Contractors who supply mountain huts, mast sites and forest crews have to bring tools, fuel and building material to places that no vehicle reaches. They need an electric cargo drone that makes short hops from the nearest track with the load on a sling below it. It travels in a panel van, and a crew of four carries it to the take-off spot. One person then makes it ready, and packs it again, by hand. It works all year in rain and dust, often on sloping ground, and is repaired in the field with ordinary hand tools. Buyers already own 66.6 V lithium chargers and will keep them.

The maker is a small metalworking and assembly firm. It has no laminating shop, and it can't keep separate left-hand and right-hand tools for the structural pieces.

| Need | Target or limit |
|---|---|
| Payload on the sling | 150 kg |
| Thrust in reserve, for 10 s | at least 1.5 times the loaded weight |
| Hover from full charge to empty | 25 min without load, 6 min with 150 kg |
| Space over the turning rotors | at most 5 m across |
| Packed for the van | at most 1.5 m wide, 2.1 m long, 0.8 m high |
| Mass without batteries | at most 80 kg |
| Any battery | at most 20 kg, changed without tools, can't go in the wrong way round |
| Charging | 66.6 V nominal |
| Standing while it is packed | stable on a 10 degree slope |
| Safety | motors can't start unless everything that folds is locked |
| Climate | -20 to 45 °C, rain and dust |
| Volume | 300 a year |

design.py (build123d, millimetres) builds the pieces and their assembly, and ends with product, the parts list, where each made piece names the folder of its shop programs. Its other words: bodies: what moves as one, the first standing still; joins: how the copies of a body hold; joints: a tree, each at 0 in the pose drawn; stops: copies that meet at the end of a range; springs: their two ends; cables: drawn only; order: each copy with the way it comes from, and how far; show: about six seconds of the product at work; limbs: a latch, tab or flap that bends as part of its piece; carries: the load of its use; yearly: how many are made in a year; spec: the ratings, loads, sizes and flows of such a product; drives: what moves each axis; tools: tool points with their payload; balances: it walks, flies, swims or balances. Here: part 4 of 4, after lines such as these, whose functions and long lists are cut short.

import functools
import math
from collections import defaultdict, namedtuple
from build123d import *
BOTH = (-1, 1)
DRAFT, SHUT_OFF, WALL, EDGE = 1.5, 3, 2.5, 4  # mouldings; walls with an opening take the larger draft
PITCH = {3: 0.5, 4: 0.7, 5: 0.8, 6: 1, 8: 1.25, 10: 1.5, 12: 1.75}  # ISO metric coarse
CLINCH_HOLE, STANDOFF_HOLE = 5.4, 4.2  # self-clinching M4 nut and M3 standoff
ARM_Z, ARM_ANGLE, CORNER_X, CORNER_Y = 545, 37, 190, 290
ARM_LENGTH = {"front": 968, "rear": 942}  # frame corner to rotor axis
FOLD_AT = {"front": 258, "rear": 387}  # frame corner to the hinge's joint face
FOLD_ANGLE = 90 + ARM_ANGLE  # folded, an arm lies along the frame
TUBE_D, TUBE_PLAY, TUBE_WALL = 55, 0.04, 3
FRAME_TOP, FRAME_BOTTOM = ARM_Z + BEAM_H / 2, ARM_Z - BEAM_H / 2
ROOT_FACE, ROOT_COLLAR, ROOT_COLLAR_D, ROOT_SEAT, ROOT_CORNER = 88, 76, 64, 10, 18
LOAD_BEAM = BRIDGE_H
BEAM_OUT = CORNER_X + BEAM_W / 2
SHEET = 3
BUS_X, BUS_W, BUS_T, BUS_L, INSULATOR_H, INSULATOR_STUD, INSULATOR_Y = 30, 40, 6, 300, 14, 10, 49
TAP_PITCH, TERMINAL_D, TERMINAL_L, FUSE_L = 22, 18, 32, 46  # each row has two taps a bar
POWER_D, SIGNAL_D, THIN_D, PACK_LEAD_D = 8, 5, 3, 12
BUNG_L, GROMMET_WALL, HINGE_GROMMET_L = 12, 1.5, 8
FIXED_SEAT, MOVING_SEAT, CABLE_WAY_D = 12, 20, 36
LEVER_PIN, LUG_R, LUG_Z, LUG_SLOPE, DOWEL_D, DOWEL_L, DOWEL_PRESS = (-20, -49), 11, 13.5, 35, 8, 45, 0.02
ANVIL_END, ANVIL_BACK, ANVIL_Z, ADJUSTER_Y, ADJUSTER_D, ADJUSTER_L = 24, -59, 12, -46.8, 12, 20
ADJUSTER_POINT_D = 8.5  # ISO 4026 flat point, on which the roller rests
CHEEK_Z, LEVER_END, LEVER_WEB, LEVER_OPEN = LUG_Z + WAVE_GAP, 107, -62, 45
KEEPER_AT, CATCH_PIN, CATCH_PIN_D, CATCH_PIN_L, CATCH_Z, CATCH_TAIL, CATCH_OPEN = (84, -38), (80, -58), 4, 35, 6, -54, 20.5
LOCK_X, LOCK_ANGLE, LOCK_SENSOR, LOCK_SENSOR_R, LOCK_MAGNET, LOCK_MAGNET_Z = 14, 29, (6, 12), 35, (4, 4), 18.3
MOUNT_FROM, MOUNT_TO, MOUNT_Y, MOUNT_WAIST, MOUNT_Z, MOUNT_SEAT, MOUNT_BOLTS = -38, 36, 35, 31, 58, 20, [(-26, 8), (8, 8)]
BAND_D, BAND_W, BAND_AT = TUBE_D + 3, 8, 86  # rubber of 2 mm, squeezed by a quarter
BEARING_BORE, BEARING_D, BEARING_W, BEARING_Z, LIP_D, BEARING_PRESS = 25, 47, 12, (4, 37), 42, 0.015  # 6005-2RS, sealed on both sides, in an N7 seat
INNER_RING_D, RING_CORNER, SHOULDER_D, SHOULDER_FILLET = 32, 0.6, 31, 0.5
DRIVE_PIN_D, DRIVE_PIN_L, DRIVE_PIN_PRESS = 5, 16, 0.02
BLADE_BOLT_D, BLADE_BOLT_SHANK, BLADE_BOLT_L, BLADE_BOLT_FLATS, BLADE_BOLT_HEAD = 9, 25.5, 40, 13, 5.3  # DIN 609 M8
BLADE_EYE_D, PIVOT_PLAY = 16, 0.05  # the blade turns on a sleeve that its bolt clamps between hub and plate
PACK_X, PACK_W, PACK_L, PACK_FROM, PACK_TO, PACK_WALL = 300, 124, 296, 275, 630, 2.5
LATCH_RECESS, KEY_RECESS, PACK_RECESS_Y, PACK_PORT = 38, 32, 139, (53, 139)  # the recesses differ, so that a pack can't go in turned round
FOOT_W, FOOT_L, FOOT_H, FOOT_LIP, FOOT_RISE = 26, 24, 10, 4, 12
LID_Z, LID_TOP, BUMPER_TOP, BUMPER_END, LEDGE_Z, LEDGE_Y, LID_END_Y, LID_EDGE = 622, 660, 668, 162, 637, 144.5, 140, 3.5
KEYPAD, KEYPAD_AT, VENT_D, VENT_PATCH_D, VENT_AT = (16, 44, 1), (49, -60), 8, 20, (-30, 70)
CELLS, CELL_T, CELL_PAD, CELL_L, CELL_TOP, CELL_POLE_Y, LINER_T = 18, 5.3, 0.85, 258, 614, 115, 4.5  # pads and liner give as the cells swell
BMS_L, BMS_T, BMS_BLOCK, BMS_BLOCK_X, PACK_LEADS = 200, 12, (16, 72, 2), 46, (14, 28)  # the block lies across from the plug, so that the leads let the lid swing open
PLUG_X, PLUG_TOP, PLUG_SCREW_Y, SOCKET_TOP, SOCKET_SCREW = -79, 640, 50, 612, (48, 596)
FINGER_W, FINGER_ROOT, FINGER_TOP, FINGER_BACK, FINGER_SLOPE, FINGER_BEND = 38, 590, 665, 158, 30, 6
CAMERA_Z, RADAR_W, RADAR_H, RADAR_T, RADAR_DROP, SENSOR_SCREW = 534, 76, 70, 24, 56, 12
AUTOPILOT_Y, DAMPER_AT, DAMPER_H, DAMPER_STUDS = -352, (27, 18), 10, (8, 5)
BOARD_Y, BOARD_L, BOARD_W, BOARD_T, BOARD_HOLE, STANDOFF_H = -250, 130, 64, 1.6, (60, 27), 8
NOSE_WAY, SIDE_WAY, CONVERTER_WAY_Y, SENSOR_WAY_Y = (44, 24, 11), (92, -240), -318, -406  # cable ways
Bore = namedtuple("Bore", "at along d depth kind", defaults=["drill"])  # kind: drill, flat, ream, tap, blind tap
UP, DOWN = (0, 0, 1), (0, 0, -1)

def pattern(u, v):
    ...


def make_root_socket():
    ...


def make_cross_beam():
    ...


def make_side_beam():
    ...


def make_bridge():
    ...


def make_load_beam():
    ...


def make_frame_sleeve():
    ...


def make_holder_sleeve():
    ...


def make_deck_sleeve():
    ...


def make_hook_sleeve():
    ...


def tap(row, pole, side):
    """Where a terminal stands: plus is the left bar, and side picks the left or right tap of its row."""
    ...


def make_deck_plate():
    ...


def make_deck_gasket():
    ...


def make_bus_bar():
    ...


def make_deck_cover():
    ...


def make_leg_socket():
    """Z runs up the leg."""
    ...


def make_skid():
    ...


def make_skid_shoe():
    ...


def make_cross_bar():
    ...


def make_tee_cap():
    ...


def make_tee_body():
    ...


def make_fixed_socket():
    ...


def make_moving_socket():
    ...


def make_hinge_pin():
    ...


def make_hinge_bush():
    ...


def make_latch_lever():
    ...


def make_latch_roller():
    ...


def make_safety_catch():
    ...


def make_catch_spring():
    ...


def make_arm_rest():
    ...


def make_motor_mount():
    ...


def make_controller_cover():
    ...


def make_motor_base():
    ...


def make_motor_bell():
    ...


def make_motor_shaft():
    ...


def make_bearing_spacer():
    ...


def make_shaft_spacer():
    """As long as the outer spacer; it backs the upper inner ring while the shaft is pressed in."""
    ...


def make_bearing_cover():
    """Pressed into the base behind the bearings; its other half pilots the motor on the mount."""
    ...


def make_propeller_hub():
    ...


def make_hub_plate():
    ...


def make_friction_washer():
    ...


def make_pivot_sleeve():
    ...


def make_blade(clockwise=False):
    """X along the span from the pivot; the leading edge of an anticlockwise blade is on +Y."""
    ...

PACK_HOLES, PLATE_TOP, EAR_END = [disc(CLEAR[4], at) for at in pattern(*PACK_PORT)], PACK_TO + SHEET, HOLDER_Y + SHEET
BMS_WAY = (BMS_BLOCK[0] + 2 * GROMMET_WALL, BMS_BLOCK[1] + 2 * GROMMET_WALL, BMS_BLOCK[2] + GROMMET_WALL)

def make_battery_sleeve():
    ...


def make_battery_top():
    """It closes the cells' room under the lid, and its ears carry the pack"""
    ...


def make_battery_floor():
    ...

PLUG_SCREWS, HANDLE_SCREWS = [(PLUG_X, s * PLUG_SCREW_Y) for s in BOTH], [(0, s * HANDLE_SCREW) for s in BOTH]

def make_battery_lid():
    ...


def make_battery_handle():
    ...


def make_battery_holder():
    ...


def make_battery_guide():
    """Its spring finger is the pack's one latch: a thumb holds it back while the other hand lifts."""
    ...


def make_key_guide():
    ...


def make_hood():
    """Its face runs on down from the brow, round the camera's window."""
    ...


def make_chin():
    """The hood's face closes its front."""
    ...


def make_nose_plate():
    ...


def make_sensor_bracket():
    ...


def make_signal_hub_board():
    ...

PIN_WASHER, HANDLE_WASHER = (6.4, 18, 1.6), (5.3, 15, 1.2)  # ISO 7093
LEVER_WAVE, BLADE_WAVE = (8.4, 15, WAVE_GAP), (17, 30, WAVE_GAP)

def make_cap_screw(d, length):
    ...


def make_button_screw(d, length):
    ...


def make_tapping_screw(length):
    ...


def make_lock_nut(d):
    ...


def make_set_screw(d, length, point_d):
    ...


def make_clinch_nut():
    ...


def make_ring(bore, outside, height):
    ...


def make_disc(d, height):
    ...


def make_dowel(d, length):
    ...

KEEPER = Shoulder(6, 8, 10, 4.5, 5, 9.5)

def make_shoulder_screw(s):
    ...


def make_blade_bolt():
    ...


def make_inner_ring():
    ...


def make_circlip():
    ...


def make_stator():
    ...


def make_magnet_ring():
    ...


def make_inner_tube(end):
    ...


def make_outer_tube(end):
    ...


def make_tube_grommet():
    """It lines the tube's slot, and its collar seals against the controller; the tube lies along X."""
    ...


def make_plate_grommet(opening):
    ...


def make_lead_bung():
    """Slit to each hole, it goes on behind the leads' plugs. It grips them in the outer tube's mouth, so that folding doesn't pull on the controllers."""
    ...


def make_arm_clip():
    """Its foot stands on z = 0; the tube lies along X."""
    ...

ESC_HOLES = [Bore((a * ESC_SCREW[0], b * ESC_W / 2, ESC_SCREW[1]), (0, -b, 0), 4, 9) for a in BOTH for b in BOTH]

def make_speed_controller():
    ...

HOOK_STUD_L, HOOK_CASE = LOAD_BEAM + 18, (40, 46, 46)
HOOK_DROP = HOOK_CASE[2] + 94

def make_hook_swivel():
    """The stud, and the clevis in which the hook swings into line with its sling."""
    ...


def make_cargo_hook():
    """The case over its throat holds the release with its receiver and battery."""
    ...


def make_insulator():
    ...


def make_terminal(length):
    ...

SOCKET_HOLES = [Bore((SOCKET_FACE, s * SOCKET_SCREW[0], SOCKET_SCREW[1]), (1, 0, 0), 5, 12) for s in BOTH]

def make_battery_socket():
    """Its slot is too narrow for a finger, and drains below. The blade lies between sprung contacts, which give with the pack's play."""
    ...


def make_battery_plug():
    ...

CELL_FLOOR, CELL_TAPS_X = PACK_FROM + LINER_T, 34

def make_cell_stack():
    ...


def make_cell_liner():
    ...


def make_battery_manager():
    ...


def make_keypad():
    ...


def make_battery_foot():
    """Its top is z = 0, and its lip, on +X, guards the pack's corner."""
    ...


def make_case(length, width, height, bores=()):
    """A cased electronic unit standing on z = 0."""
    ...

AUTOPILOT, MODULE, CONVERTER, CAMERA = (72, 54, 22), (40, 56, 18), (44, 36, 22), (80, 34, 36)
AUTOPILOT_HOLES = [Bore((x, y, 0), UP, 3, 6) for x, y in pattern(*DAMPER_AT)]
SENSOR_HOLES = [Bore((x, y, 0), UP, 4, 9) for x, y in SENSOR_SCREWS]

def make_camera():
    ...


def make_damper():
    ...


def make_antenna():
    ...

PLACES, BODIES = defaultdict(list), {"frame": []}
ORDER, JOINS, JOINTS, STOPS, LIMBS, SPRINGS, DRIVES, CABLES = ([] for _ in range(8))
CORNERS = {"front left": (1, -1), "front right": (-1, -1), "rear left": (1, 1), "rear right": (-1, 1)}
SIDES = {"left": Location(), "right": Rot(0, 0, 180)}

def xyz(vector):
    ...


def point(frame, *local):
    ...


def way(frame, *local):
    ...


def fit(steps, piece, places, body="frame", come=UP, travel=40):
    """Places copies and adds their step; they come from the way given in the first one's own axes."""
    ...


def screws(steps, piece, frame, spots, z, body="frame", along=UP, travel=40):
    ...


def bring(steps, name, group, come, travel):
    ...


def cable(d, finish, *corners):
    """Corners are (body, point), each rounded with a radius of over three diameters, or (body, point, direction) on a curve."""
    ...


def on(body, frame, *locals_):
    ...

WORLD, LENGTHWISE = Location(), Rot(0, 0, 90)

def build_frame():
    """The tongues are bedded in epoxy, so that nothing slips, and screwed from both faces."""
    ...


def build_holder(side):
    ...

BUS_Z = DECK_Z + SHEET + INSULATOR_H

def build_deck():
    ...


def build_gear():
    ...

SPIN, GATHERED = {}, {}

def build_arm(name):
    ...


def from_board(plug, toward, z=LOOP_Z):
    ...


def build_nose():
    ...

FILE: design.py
def build_battery(side, holder, latch):
    frame, body, steps, core, top = SIDES[side], f"{side} battery", [], [], []
    pack = frame * Pos(PACK_X, 0, 0)
    sleeve = fit(steps, "Battery sleeve", pack, body)
    floor = fit(steps, "Battery floor", pack * Pos(0, 0, PACK_FROM - SHEET), body, DOWN)
    screws(steps, "Battery screw, nylon patch", pack, pattern(*PACK_PORT), PACK_FROM - SHEET, body, DOWN)
    corners = [pack * Rot(0, 0, half) * Pos(PACK_W / 2 + FOOT_LIP - FOOT_W / 2, s * (PACK_L - FOOT_L) / 2, PACK_FROM - SHEET) for half in (0, 180) for s in BOTH]
    JOINS.extend([foot, floor, "glue"] for foot in fit(steps, "Battery foot", corners, body, DOWN))
    cells = fit(core, "Cell stack", pack, body)
    liner = fit(core, "Cell liner", pack, body, DOWN, 351)
    manager = fit(core, "Battery manager", pack, body)
    JOINS.extend([[liner, cells, "glue"], [manager, cells, "glue"]])
    bring(steps, f"{side} cells", core, list(UP), 371)
    plate = fit(steps, "Battery top", pack * Pos(0, 0, PACK_TO), body)
    JOINS.extend([[floor, sleeve, "glue"], [plate, sleeve, "glue"], [liner, floor, "glue"]])  # bedded in polyurethane sealant
    JOINS.append([fit(steps, "Battery grommet", pack * Pos(BMS_BLOCK_X, 0, PACK_TO), body), plate, "press"])
    JOINS.append([fit(steps, "Vent patch", pack * Pos(*VENT_AT, PLATE_TOP), body), plate, "glue"])
    lid = fit(top, "Battery lid", pack, body)
    JOINS.append([fit(top, "Battery keypad", pack * Pos(*KEYPAD_AT, LID_TOP), body), lid, "glue"])
    fit(top, "Battery handle", pack * Pos(0, 0, LID_TOP), body)
    screws(top, "Handle bolt", pack, HANDLE_SCREWS, LID_TOP + SHEET, body)
    screws(top, "Handle washer", pack, HANDLE_SCREWS, LID_TOP - WALL, body, DOWN)
    screws(top, "Lock nut M5", pack, HANDLE_SCREWS, LID_TOP - WALL - HANDLE_WASHER[2], body, DOWN)
    fit(top, "Battery plug", pack, body, DOWN)
    screws(top, "Cover screw", pack, PLUG_SCREWS, PLUG_TOP - 4, body, DOWN)
    bring(steps, f"{side} lid", top, list(UP), 60)
    screws(steps, "Battery screw, nylon patch", pack, pattern(*PACK_PORT), PLATE_TOP + WALL, body, travel=55)
    bring(ORDER, body, steps, list(UP), 411)
    JOINTS.append({"name": body, "type": "slide", "on": "frame", "moves": body, "at": point(pack, 0, 0, ARM_Z), "axis": list(UP), "range": [0, 406], "comes_out": True, "after": {latch: FINGER_BEND}, "holds_by": "hand"})
    STOPS.append({"joint": body, "at": 0, "between": [plate, holder]})

    # Plug and socket have plus on the pack's +Y, whichever side of the frame they are on.
    sx, block, inside, outside = round(way(frame, 1, 0, 0)[0]), BMS_BLOCK_X - BMS_BLOCK[0] / 2, PLUG_TOP + 2, SOCKET_SCREW[1] - 1
    for pole, colour in ((1, "red rubber"), (-1, "black rubber")):
        for s, y in zip((sx * pole, -sx * pole), PACK_LEADS):
            cable(PACK_LEAD_D, colour, *on(body, pack, *[(7 * s, pole * end, CELL_TOP + BMS_T / 2) for end in (CELL_POLE_Y, BMS_L / 2)]))
            cable(PACK_LEAD_D, colour, *on(body, pack, (block, pole * y, inside), (PLUG_X + 10, pole * y, inside)))
            at, level = tap(body, pole, s), 565 - 13 * (1.5 - sx * (pole + s / 2))
            cable(PACK_LEAD_D, colour, *on("frame", frame, (BEAM_OUT + SHEET, pole * y, outside), (150, pole * y, outside)),
                  *on("frame", WORLD, (sx * 100, at[1], level), (*at, level), (*at, BUS_Z - TERMINAL_L)))
    cable(POWER_D, "white rubber", *on(body, pack, *[(CELL_TAPS_X, end, CELL_TOP + BMS_T / 2) for end in (CELL_POLE_Y, BMS_L / 2)]))
    cable(SIGNAL_D, "grey rubber", *on(body, pack, (block, 0, inside), (PLUG_X + 10, 0, inside)))
    cable(THIN_D, "grey rubber", *on(body, pack, (*KEYPAD_AT, LID_TOP), (*KEYPAD_AT, inside), (KEYPAD_AT[0], -BMS_BLOCK[1] / 2, inside)))
    lift = (sx * (SIDE_WAY[0] + 6), SIDE_WAY[1])
    cable(SIGNAL_D, "grey rubber", *from_board(body, lift, 612), *on("frame", WORLD, (*lift, 568), (sx * 120, -140, 580), (sx * 168, -60, 582), (sx * 168, 0, 582), (sx * 186, 0, outside), (sx * (BEAM_OUT + SHEET), 0, outside)))


build_frame()
HOLDERS = {side: build_holder(side) for side in SIDES}
build_deck()
build_gear()
for corner_name in CORNERS:
    build_arm(corner_name)
build_nose()
for side_name in SIDES:
    build_battery(side_name, *HOLDERS[side_name])


def copies(piece, shape):
    return [where * shape for where in PLACES[piece]]


ANODISED, BLACK, GREY, BLUE = "#1d1e20 anodised", "#1d1e20 paint", "#7d8085 paint", "#6f8bbd paint"
BLACK_PLASTIC, GREY_PLASTIC, CARBON = "#1f2022 plastic", "#6f7276 plastic", "#2d3036 plastic"
MOTOR = "frameless brushless outrunner motor 162 x 35, 36 slots, 42 poles, 50 rpm/V, 66.6 V 8800 W, sensorless"
HOOK = "radio release cargo hook with swivel, clevis, safety gate and its own battery, opens under load, stays shut without power, 500 kg in any direction, M12 stud"


def made(folder, material, finish, **more):
    return {"folder": folder, "material": material, "finish": finish, **more}


def screw(standard):
    """Blackened stainless steel, class A4-80."""
    return {"bought": standard, "finish": "blackened steel", "material": "stainless steel 316"}


def unit(name, grams, finish=BLACK_PLASTIC, **more):
    return {"bought": name, "grams": grams, "finish": finish, **more}


def stud(d, start, end):
    return {"male": True, "d": d, "pitch": PITCH[d], "from": [0, 0, start], "to": [0, 0, end]}


def tapped(bores):
    return [{"male": False, "d": b.d, "pitch": PITCH[b.d], "from": list(b.at), "to": xyz(Vector(b.at) + Vector(b.along) * b.depth)} for b in bores]


def shoulder_screw(s, grams):
    return unit(f"shoulder screw ISO 7379 {s.d} x {s.length} M{s.thread}", grams, "blackened steel", material="stainless steel 316", threads=[stud(s.thread, -s.length, -s.length - s.thread_l)])


def dowel(d, length):
    return unit(f"hardened dowel pin ISO 8734 {d} m6 x {length} C1", round(0.006 * d * d * length), "stainless steel", material="stainless steel 420")


def rubber(name, grams):
    return unit(name, grams, "black rubber", material="rubber EPDM")


def wave_washer(size, strip, free):
    return unit(f"wave spring washer {size[0]} x {size[1]}, {strip} thick, three waves, {free} high when free", round(0.0062 * strip * (size[1] ** 2 - size[0] ** 2), 1), "stainless steel", material="stainless spring steel 301", flexible=True)


def blade(hand):
    return unit(f"folding carbon propeller blade 63 inch, {hand}, with bushed {BLADE_EYE_D} mm eye, 2400 rpm", 310, CARBON, material="carbon fibre")


def carbon_tube(length):
    return unit(f"carbon fibre tube {TUBE_D} x {TUBE_D - 2 * TUBE_WALL} x {length}, with an insulating glass-fibre outer ply and sealed ends", round(0.76 * length), "#1a1b1d plastic", material="carbon fibre")


# Folded, the arms lie side by side with their blades pointing past their ends: the front rotors turn half round as their arms swing.
# One side is folded before the other, which keeps the weight over the skids with the packs in or out.
FLOWN = {rotor: 720 * hand for rotor, hand in SPIN.items()}
TRAILING = {rotor: turn + (-180 if "left" in rotor else 180) for rotor, turn in FLOWN.items() if rotor.startswith("front")}
FOLDING = [{f"{end} {side} arm": FOLD_ANGLE, **{rotor: turn for rotor, turn in TRAILING.items() if rotor.startswith(f"{end} {side}")}} for side in SIDES for end in FOLD_AT]

if __name__ == "__main__":
    assembly = Compound(children=[
        *copies("Root socket", make_root_socket()),  # Root socket
        *copies("Cross beam", make_cross_beam()),  # Cross beam
        *copies("Side beam", make_side_beam()),  # Side beam
        *copies("Bridge", make_bridge()),  # Bridge
        *copies("Load beam", make_load_beam()),  # Load beam
        *copies("Frame sleeve", make_frame_sleeve()),  # Frame sleeve
        *copies("Holder sleeve", make_holder_sleeve()),  # Holder sleeve
        *copies("Deck sleeve", make_deck_sleeve()),  # Deck sleeve
        *copies("Hook sleeve", make_hook_sleeve()),  # Hook sleeve
        *copies("Battery holder", make_battery_holder()),  # Battery holder
        *copies("Battery guide", make_battery_guide()),  # Battery guide
        *copies("Key guide", make_key_guide()),  # Key guide
        *copies("Deck plate", make_deck_plate()),  # Deck plate
        *copies("Deck gasket", make_deck_gasket()),  # Deck gasket
        *copies("Bus bar", make_bus_bar()),  # Bus bar
        *copies("Deck cover", make_deck_cover()),  # Deck cover
        *copies("Leg socket", make_leg_socket()),  # Leg socket
        *copies("Skid", make_skid()),  # Skid
        *copies("Skid shoe", make_skid_shoe()),  # Skid shoe
        *copies("Cross bar", make_cross_bar()),  # Cross bar
        *copies("Tee cap", make_tee_cap()),  # Tee cap
        *copies("Tee body", make_tee_body()),  # Tee body
        *copies("Fixed socket", make_fixed_socket()),  # Fixed socket
        *copies("Moving socket", make_moving_socket()),  # Moving socket
        *copies("Hinge pin", make_hinge_pin()),  # Hinge pin
        *copies("Hinge bush", make_hinge_bush()),  # Hinge bush
        *copies("Latch lever", make_latch_lever()),  # Latch lever
        *copies("Latch roller", make_latch_roller()),  # Latch roller
        *copies("Safety catch", make_safety_catch()),  # Safety catch
        *copies("Catch spring", make_catch_spring()),  # Catch spring
        *copies("Arm rest", make_arm_rest()),  # Arm rest
        *copies("Motor mount", make_motor_mount()),  # Motor mount
        *copies("Controller cover", make_controller_cover()),  # Controller cover
        *copies("Motor base", make_motor_base()),  # Motor base
        *copies("Motor bell", make_motor_bell()),  # Motor bell
        *copies("Motor shaft", make_motor_shaft()),  # Motor shaft
        *copies("Bearing spacer", make_bearing_spacer()),  # Bearing spacer
        *copies("Shaft spacer", make_shaft_spacer()),  # Shaft spacer
        *copies("Bearing cover", make_bearing_cover()),  # Bearing cover
        *copies("Propeller hub", make_propeller_hub()),  # Propeller hub
        *copies("Hub plate", make_hub_plate()),  # Hub plate
        *copies("Friction washer", make_friction_washer()),  # Friction washer
        *copies("Pivot sleeve", make_pivot_sleeve()),  # Pivot sleeve
        *copies("Battery sleeve", make_battery_sleeve()),  # Battery sleeve
        *copies("Battery floor", make_battery_floor()),  # Battery floor
        *copies("Battery top", make_battery_top()),  # Battery top
        *copies("Battery lid", make_battery_lid()),  # Battery lid
        *copies("Battery handle", make_battery_handle()),  # Battery handle
        *copies("Nose plate", make_nose_plate()),  # Nose plate
        *copies("Hood", make_hood()),  # Hood
        *copies("Chin", make_chin()),  # Chin
        *copies("Sensor bracket", make_sensor_bracket()),  # Sensor bracket
        *copies("Signal hub board", make_signal_hub_board()),  # Signal hub board
        *copies("Front inner tube", make_inner_tube("front")),  # Front inner tube
        *copies("Rear inner tube", make_inner_tube("rear")),  # Rear inner tube
        *copies("Front outer tube", make_outer_tube("front")),  # Front outer tube
        *copies("Rear outer tube", make_outer_tube("rear")),  # Rear outer tube
        *copies("CW blade", make_blade(clockwise=True)),  # CW blade
        *copies("CCW blade", make_blade()),  # CCW blade
        *copies("Arm clip", make_arm_clip()),  # Arm clip
        *copies("Lead bung", make_lead_bung()),  # Lead bung
        *copies("Hinge grommet", make_ring(CABLE_WAY_D - 2 * GROMMET_WALL, CABLE_WAY_D, HINGE_GROMMET_L)),  # Hinge grommet
        *copies("Tube grommet", make_tube_grommet()),  # Tube grommet
        *copies("Nose grommet", make_plate_grommet(NOSE_WAY)),  # Nose grommet
        *copies("Battery grommet", make_plate_grommet(BMS_WAY)),  # Battery grommet
        *copies("Housing band", make_ring(TUBE_D - TUBE_PLAY, BAND_D, BAND_W)),  # Housing band
        *copies("Lock sensor", make_disc(*LOCK_SENSOR)),  # Lock sensor
        *copies("Lock magnet", make_disc(*LOCK_MAGNET)),  # Lock magnet
        *copies("Latch adjuster, thread lock", make_set_screw(ADJUSTER_D, ADJUSTER_L, ADJUSTER_POINT_D)),  # Latch adjuster, thread lock
        *copies("Stator", make_stator()),  # Stator
        *copies("Magnet ring", make_magnet_ring()),  # Magnet ring
        *copies("Bearing outer ring", make_ring(INNER_RING_D + 0.6, BEARING_D, BEARING_W)),  # Bearing outer ring
        *copies("Bearing inner ring", make_inner_ring()),  # Bearing inner ring
        *copies("Circlip", make_circlip()),  # Circlip
        *copies("Speed controller", make_speed_controller()),  # Speed controller
        *copies("Hook swivel", make_hook_swivel()),  # Hook swivel
        *copies("Cargo hook", make_cargo_hook()),  # Cargo hook
        *copies("Bus insulator", make_insulator()),  # Bus insulator
        *copies("Power terminal", make_terminal(TERMINAL_L)),  # Power terminal
        *copies("Fused terminal", make_terminal(FUSE_L)),  # Fused terminal
        *copies("Motor fuse", make_terminal(FUSE_L)),  # Motor fuse
        *copies("Battery socket", make_battery_socket()),  # Battery socket
        *copies("Battery plug", make_battery_plug()),  # Battery plug
        *copies("Cell stack", make_cell_stack()),  # Cell stack
        *copies("Cell liner", make_cell_liner()),  # Cell liner
        *copies("Battery manager", make_battery_manager()),  # Battery manager
        *copies("Battery keypad", make_keypad()),  # Battery keypad
        *copies("Battery foot", make_battery_foot()),  # Battery foot
        *copies("Vent patch", make_disc(VENT_PATCH_D, 0.5)),  # Vent patch
        *copies("Flight controller", make_case(*AUTOPILOT, AUTOPILOT_HOLES)),  # Flight controller
        *copies("Damper", make_damper()),  # Damper
        *copies("RTK receiver", make_case(*MODULE)),  # RTK receiver
        *copies("Radio", make_case(*MODULE)),  # Radio
        *copies("Converter", make_case(*CONVERTER)),  # Converter
        *copies("Camera", make_camera()),  # Camera
        *copies("Radar", make_case(RADAR_W, RADAR_H, RADAR_T, SENSOR_HOLES)),  # Radar
        *copies("RTK antenna", make_antenna()),  # RTK antenna
        *copies("Blade bolt", make_blade_bolt()),  # Blade bolt
        *copies("Keeper, thread lock", make_shoulder_screw(KEEPER)),  # Keeper, thread lock
        *copies("Beam screw, thread lock", make_button_screw(8, 16)),  # Beam screw, thread lock
        *copies("Nose screw, thread lock", make_button_screw(8, 20)),  # Nose screw, thread lock
        *copies("Frame bolt", make_cap_screw(8, 120)),  # Frame bolt
        *copies("Holder bolt", make_button_screw(6, 45)),  # Holder bolt
        *copies("Short cover screw", make_tapping_screw(13)),  # Short cover screw
        *copies("Socket screw, nylon patch", make_button_screw(5, 12)),  # Socket screw, nylon patch
        *copies("Bus screw, thread lock", make_button_screw(5, 12)),  # Bus screw, thread lock
        *copies("Deck bolt", make_button_screw(5, 50)),  # Deck bolt
        *copies("Cover screw", make_tapping_screw(16)),  # Cover screw
        *copies("Leg bolt", make_cap_screw(6, 50)),  # Leg bolt
        *copies("Leg screw, thread lock", make_cap_screw(6, 25)),  # Leg screw, thread lock
        *copies("Shoe screw, thread lock", make_cap_screw(6, 40)),  # Shoe screw, thread lock
        *copies("Socket bolt", make_cap_screw(5, 70)),  # Socket bolt
        *copies("Cross bolt", make_cap_screw(5, 80)),  # Cross bolt
        *copies("Clamp screw, thread lock", make_cap_screw(6, 20)),  # Clamp screw, thread lock
        *copies("Moving clamp screw, thread lock", make_cap_screw(6, 40)),  # Moving clamp screw, thread lock
        *copies("Pin screw, thread lock", make_button_screw(6, 12)),  # Pin screw, thread lock
        *copies("Root clamp screw, thread lock", make_cap_screw(6, 30)),  # Root clamp screw, thread lock
        *copies("Rest bolt", make_cap_screw(5, 55)),  # Rest bolt
        *copies("Controller screw, nylon patch", make_button_screw(4, 10)),  # Controller screw, nylon patch
        *copies("Motor screw, thread lock", make_cap_screw(6, 16)),  # Motor screw, thread lock
        *copies("Hub screw, thread lock", make_button_screw(6, 45)),  # Hub screw, thread lock
        *copies("Board screw", make_button_screw(3, 6)),  # Board screw
        *copies("Unit screw, thread lock", make_button_screw(4, 10)),  # Unit screw, thread lock
        *copies("Chin screw, nylon patch", make_button_screw(4, 8)),  # Chin screw, nylon patch
        *copies("Battery screw, nylon patch", make_button_screw(4, 16)),  # Battery screw, nylon patch
        *copies("Handle bolt", make_button_screw(5, 16)),  # Handle bolt
        *copies("Lock nut M3", make_lock_nut(3)),  # Lock nut M3
        *copies("Lock nut M5", make_lock_nut(5)),  # Lock nut M5
        *copies("Lock nut M6", make_lock_nut(6)),  # Lock nut M6
        *copies("Lock nut M8", make_lock_nut(8)),  # Lock nut M8
        *copies("Lock nut M12", make_lock_nut(12)),  # Lock nut M12
        *copies("Pin washer", make_ring(*PIN_WASHER)),  # Pin washer
        *copies("Lever wave washer", make_ring(*LEVER_WAVE)),  # Lever wave washer
        *copies("Blade wave washer", make_ring(*BLADE_WAVE)),  # Blade wave washer
        *copies("Latch pin", make_dowel(DOWEL_D, DOWEL_L)),  # Latch pin
        *copies("Catch pin", make_dowel(CATCH_PIN_D, CATCH_PIN_L)),  # Catch pin
        *copies("Drive pin", make_dowel(DRIVE_PIN_D, DRIVE_PIN_L)),  # Drive pin
        *copies("Handle washer", make_ring(*HANDLE_WASHER)),  # Handle washer
        *copies("Clinch nut", make_clinch_nut()),  # Clinch nut
        *copies("Board standoff", make_ring(3, STANDOFF_HOLE, SHEET + STANDOFF_H)),  # Board standoff
    ])

product = {
    "name": "Heavy-lift coaxial cargo drone (folding multirotor)",
    "yearly": 300,
    # The castings of the root, fixed and moving sockets, the latch lever and the motor mount are solution-treated and aged to T6 before they are machined.
    "pieces": {
        "Root socket": made("root_socket", "aluminium A356", BLACK),
        "Cross beam": made("cross_beam", "aluminium 6061-T6", ANODISED),
        "Side beam": made("side_beam", "aluminium 6061-T6", ANODISED),
        "Bridge": made("bridge", "aluminium 6061-T6", ANODISED),
        "Load beam": made("load_beam", "aluminium 6061-T6", ANODISED),
        "Frame sleeve": made("frame_sleeve", "aluminium 6061-T6", "aluminium"),
        "Holder sleeve": made("holder_sleeve", "aluminium 6061-T6", "aluminium"),
        "Deck sleeve": made("deck_sleeve", "aluminium 6061-T6", "aluminium"),
        "Hook sleeve": made("hook_sleeve", "aluminium 6061-T6", "aluminium"),
        "Battery holder": made("battery_holder", "aluminium 5052-H32", ANODISED),
        "Battery guide": made("battery_guide", "acetal (POM)", GREY_PLASTIC),
        "Key guide": made("key_guide", "acetal (POM)", GREY_PLASTIC),
        "Deck plate": made("deck_plate", "aluminium 5052-H32", ANODISED),
        "Deck gasket": made("deck_gasket", "foam", "black rubber"),
        "Bus bar": made("bus_bar", "copper", "tin"),
        "Deck cover": made("deck_cover", "PC-ABS V0", BLACK_PLASTIC),
        "Leg socket": made("leg_socket", "aluminium 6061-T6", ANODISED),
        "Skid": made("skid", "aluminium 6061-T6", ANODISED),
        "Skid shoe": made("skid_shoe", "aluminium 6061-T6", ANODISED),
        "Cross bar": made("cross_bar", "aluminium 6061-T6", ANODISED),
        "Tee cap": made("tee_cap", "PA6-GF30", BLACK_PLASTIC),
        "Tee body": made("tee_body", "PA6-GF30", BLACK_PLASTIC),
        "Fixed socket": made("fixed_socket", "aluminium A356", BLACK),
        "Moving socket": made("moving_socket", "aluminium A356", BLACK),
        "Hinge pin": made("hinge_pin", "stainless steel 420", "stainless steel"),
        "Hinge bush": made("hinge_bush", "phosphor bronze", "bronze"),
        "Latch lever": made("latch_lever", "aluminium A356", BLACK),
        "Latch roller": made("latch_roller", "stainless steel 420", "stainless steel"),
        "Safety catch": made("safety_catch", "aluminium 7075-T6", ANODISED),
        "Catch spring": made("catch_spring", "stainless steel 304", "stainless steel"),
        "Arm rest": made("arm_rest", "aluminium A356", BLACK),
        "Motor mount": made("motor_mount", "aluminium A356", BLACK),
        "Controller cover": made("controller_cover", "PA6-GF30", BLACK_PLASTIC),
        "Motor base": made("motor_base", "aluminium A380", BLACK),
        "Motor bell": made("motor_bell", "aluminium A380", BLACK),
        "Motor shaft": made("motor_shaft", "stainless steel 420", "stainless steel"),
        "Bearing spacer": made("bearing_spacer", "aluminium 6061-T6", "aluminium"),
        "Shaft spacer": made("shaft_spacer", "aluminium 6061-T6", "aluminium"),
        "Bearing cover": made("bearing_cover", "aluminium 6061-T6", "aluminium"),
        "Propeller hub": made("propeller_hub", "aluminium 7075-T6", ANODISED),
        "Hub plate": made("hub_plate", "aluminium 7075-T6", ANODISED),
        "Friction washer": made("friction_washer", "acetal (POM)", BLACK_PLASTIC),
        "Pivot sleeve": made("pivot_sleeve", "stainless steel 303", "stainless steel"),
        "Battery sleeve": made("battery_sleeve", "aluminium 6063-T6", GREY),
        "Battery floor": made("battery_floor", "aluminium 5052-H32", GREY),
        "Battery top": made("battery_top", "aluminium 5052-H32", ANODISED),
        "Battery lid": made("battery_lid", "PC-ABS V0", GREY_PLASTIC),
        "Battery handle": made("battery_handle", "aluminium 5052-H32", "#55575a paint"),
        "Nose plate": made("nose_plate", "aluminium 5052-H32", ANODISED),
        "Hood": made("hood", "ASA", BLUE),
        "Chin": made("chin", "ASA", BLUE),
        "Sensor bracket": made("sensor_bracket", "aluminium 5052-H32", ANODISED),
        "Signal hub board": made("signal_hub_board", "FR4", "green"),
        "Front inner tube": carbon_tube(FOLD_AT["front"] - FIXED_SEAT - ROOT_SEAT),
        "Rear inner tube": carbon_tube(FOLD_AT["rear"] - FIXED_SEAT - ROOT_SEAT),
        "Front outer tube": carbon_tube(ARM_LENGTH["front"] - FOLD_AT["front"] + MOUNT_SEAT - MOVING_SEAT),
        "Rear outer tube": carbon_tube(ARM_LENGTH["rear"] - FOLD_AT["rear"] + MOUNT_SEAT - MOVING_SEAT),
        "CW blade": blade("clockwise"),
        "CCW blade": blade("anticlockwise"),
        "Arm clip": unit("rubber saddle clamp with steel foot and strap, for 55 mm tube, 300 N", 30, "#3a3b3d rubber", material="rubber EPDM"),
        "Lead bung": rubber("slit rubber cable insert 49 x 12, four holes of 8 and one of 5", 22),
        "Hinge grommet": rubber("rubber sleeve 33 x 36 x 8", 2),
        "Tube grommet": rubber("oval rubber grommet 40 x 24 with collar", 4),
        "Nose grommet": rubber("oval rubber grommet 44 x 24", 2),
        "Battery grommet": rubber("oblong rubber grommet 75 x 19", 3),
        "Housing band": rubber("flat rubber ring 54 x 8 x 2", 3),
        "Lock sensor": unit("potted two-wire Hall switch 5 V, operates at 4.5 mT, releases at 3.8 mT, 6 x 12 round", 2),
        "Lock magnet": {"bought": "MAGNET 4x4"},
        "Latch adjuster, thread lock": {"bought": "ISO4026 M12x20", "finish": "zinc steel"},
        "Stator": unit(MOTOR, 1540, "#2a201b paint", material="electrical steel M270-35A"),
        "Magnet ring": unit(MOTOR, 500, "blackened steel"),
        "Bearing outer ring": {"bought": "BEARING 6005"},
        "Bearing inner ring": {"bought": "BEARING 6005"},
        "Circlip": unit("circlip DIN 471 25 x 1.2", 2, "stainless steel", material="stainless spring steel 301"),
        "Speed controller": unit("potted FOC speed controller 18S 66.6 V, 200 A, 300 A peak, PWM and CAN, with finned heat sink and leads", 640, ANODISED, threads=tapped(ESC_HOLES)),
        "Hook swivel": unit(HOOK, 180, "zinc steel", material="alloy steel 42CrMo4", threads=[stud(12, HOOK_STUD_L, LOAD_BEAM - 6)]),
        "Cargo hook": unit(HOOK, 900, "zinc steel", material="alloy steel 42CrMo4"),
        "Bus insulator": unit("standoff insulator M5 x 14, male-female", 9, "red plastic", threads=[stud(5, 0, -INSULATOR_STUD), *tapped([Bore((0, 0, INSULATOR_H), DOWN, 5, 8)])]),
        "Power terminal": unit("keyed bus bar plug connector 8 mm, 350 A, M8 stud", 28, threads=[stud(8, 0, BUS_T)]),
        "Fused terminal": unit("bus bar fuse holder with 5 A 125 V DC fuse, M8 stud", 24, threads=[stud(8, 0, BUS_T)]),
        "Motor fuse": unit("bus bar fuse holder with 150 A 125 V DC slow fuse and keyed 8 mm outlet, M8 stud", 42, threads=[stud(8, 0, BUS_T)]),
        "Battery socket": unit("touch-proof battery blade connector socket 700 A, 1200 A for 10 s, with floating power, CAN and interlock contacts", 230, threads=tapped(SOCKET_HOLES)),
        "Battery plug": unit("battery blade connector plug 700 A, 1200 A for 10 s, with CAN and interlock contacts", 190),
        "Cell stack": unit("lithium polymer battery, 18 pouch cells between foam pads, 66.6 V 55 Ah, 15C, 30C for 10 s, with cell taps and thermistors", 15000, "aluminium"),
        "Cell liner": unit("adhesive foam sheet 5 mm with slip film", 70, "black rubber", material="foam"),
        "Battery manager": unit("battery protection board 18S 700 A, 1200 A for 10 s, with switch, pre-charge, 800 A fuse and CAN", 560, "green plastic"),
        "Battery keypad": unit("sealed membrane keypad with power button and four level lamps", 3, GREY_PLASTIC),
        "Battery foot": unit("adhesive rubber corner foot 26 x 24 x 10", 6, "#6f7276 rubber", material="rubber EPDM"),
        "Vent patch": unit("adhesive vent patch 20 mm, membrane on a polyester ring", 1, "white plastic", material="PET"),
        "Flight controller": unit("flight controller with inertial sensors, barometer and two power inputs, 5 V 4 W", 110, threads=tapped(AUTOPILOT_HOLES)),
        "Damper": unit("rubber damper 10 x 10, M3 studs", 3, "black rubber", threads=[stud(3, 0, -DAMPER_STUDS[0]), stud(3, DAMPER_H, DAMPER_H + DAMPER_STUDS[1])]),
        "RTK receiver": unit("dual-antenna RTK satellite receiver 12 V 2 W", 50),
        "Radio": unit("control and video radio 2.4 GHz with its antenna, 12 V 6 W", 60),
        "Converter": unit("potted DC-DC converter 40-100 V to 12 V 5 A, fused", 70),
        "Camera": unit("wide-angle camera with two lamps, 12 V 8 W", 120, threads=tapped(SENSOR_HOLES)),
        "Radar": unit("obstacle radar 77 GHz, 12 V 3 W", 130, "#38393b plastic", threads=tapped(SENSOR_HOLES)),
        "RTK antenna": unit("helical RTK antenna post", 45, BLUE),
        "Blade bolt": unit("hexagon fit bolt DIN 609 M8 x 40", 24, "blackened steel", material="stainless steel 316", threads=[stud(8, -BLADE_BOLT_SHANK, -BLADE_BOLT_L)]),

        "Keeper, thread lock": shoulder_screw(KEEPER, 6),
        "Beam screw, thread lock": screw("ISO7380 M8x16"),
        "Nose screw, thread lock": screw("ISO7380 M8x20"),
        "Frame bolt": screw("ISO4762 M8x120"),
        "Holder bolt": screw("ISO7380 M6x45"),
        "Short cover screw": screw("TAPPING 4.2x13"),
        "Socket screw, nylon patch": screw("ISO7380 M5x12"),
        "Bus screw, thread lock": screw("ISO7380 M5x12"),
        "Deck bolt": screw("ISO7380 M5x50"),
        "Cover screw": screw("TAPPING 4.2x16"),
        "Leg bolt": screw("ISO4762 M6x50"),
        "Leg screw, thread lock": screw("ISO4762 M6x25"),
        "Shoe screw, thread lock": screw("ISO4762 M6x40"),
        "Socket bolt": screw("ISO4762 M5x70"),
        "Cross bolt": screw("ISO4762 M5x80"),
        "Clamp screw, thread lock": screw("ISO4762 M6x20"),
        "Moving clamp screw, thread lock": screw("ISO4762 M6x40"),
        "Pin screw, thread lock": screw("ISO7380 M6x12"),
        "Root clamp screw, thread lock": screw("ISO4762 M6x30"),
        "Rest bolt": screw("ISO4762 M5x55"),
        "Controller screw, nylon patch": screw("ISO7380 M4x10"),
        "Motor screw, thread lock": screw("ISO4762 M6x16"),
        "Hub screw, thread lock": screw("ISO7380 M6x45"),
        "Board screw": screw("ISO7380 M3x6"),
        "Unit screw, thread lock": screw("ISO7380 M4x10"),
        "Chin screw, nylon patch": screw("ISO7380 M4x8"),
        "Battery screw, nylon patch": screw("ISO7380 M4x16"),
        "Handle bolt": screw("ISO7380 M5x16"),
        "Lock nut M3": screw("ISO10511 M3"),
        "Lock nut M5": screw("ISO7040 M5"),
        "Lock nut M6": screw("ISO7040 M6"),
        "Lock nut M8": screw("ISO7040 M8"),
        "Lock nut M12": screw("ISO7040 M12"),
        "Pin washer": unit("large washer ISO 7093 M6", 3, "blackened steel", material="stainless steel 316"),
        "Lever wave washer": wave_washer(LEVER_WAVE, 0.2, 1.0),
        "Blade wave washer": wave_washer(BLADE_WAVE, 0.4, 1.3),
        "Latch pin": dowel(DOWEL_D, DOWEL_L),
        "Catch pin": dowel(CATCH_PIN_D, CATCH_PIN_L),
        "Drive pin": dowel(DRIVE_PIN_D, DRIVE_PIN_L),
        "Handle washer": unit("large washer ISO 7093 M5", 2, "stainless steel", material="stainless steel 316"),
        "Clinch nut": {"bought": "CLINCH M4"},
        "Board standoff": {"bought": "STANDOFF M3x11"},
    },
    "bodies": BODIES,
    "joins": JOINS,
    "joints": JOINTS,
    "stops": STOPS,
    "limbs": LIMBS,
    "springs": SPRINGS,
    "drives": DRIVES,
    "tools": [{"on": "Cargo hook-1", "at": [0, 0, FRAME_BOTTOM - LOAD_BEAM - HOOK_DROP], "payload_kg": 150}],
    "balances": True,
    # Main rail, 66.6 V: 850 A in loaded hover on sagging cells, 1170 A at the motors' rating, 2000 A for 10 s at their peak; it bears 1400 A, and 2400 A for 10 s.
    # Each pack: cell stack (taps and thermistors by their own lead) > battery manager (switch, pre-charge, 800 A fuse) > plug and socket > two 50 mm2 leads and two 350 A terminals a pole > bus bars.
    # Each of the 8 motors: its own 150 A fuse and terminal > a pair of 16 mm2 leads through root socket, tubes and hinge > its speed controller > three 16 mm2 phase leads > stator (183 A rated, 300 A peak).
    # Two 12 V rails, each from its own fused terminal and converter. On the signal hub board two 5 V regulators, each behind diodes and a fuse of its own, draw on either rail and feed the flight controller's two inputs (0.8 A).
    # Radio and RTK receiver draw on either rail, camera and radar on the right one, each behind a fuse of its own (1.6 A in all). Both antennas > RTK receiver.
    # Throttle: one pulse line from the flight controller to each speed controller, and as a fallback the drive CAN (a star at 250 kbit/s), which also reads the battery managers.
    # A second, short CAN serves receiver, radar and radio. Each arm's lock sensor has its own input; the motors arm only when all four report locked.
    # The hook has a receiver and a battery of its own, so no lead runs to it.
    # No brakes or encoders: the controllers brake electrically and find the rotor angle from the currents.
    # Stop: the remote's motor cut, or the button on either pack, which opens both managers' switches. A pack's plug is dead unless it is seated and switched on.
    "cables": CABLES,
    # Tightening torques in N m: root clamp screws 5, other clamp screws 3.5, socket bolts 2, deck bolts 4, holder bolts 7, frame bolts 15, the hook's nut 25.
    "order": ORDER,
    "show": [
        {"move": FLOWN, "seconds": 2.4, "steady": True},
        {"move": {f"{corner} catch": CATCH_OPEN for corner in CORNERS}, "seconds": 0.3},
        {"move": {**GATHERED, **{f"{corner} lever": LEVER_OPEN for corner in CORNERS}}, "seconds": 0.9},
        *[{"move": move, "seconds": 0.6} for move in FOLDING]],
    "carries": [{"on": ["Cargo hook-1"], "newtons": 1470}],
    "spec": {"grams": 115000, "volts": 66.6, "watts": 17800, "run_hours": 0.41, "celsius": [-20, 45], "use": "outdoor", "rpm": 2400},
}
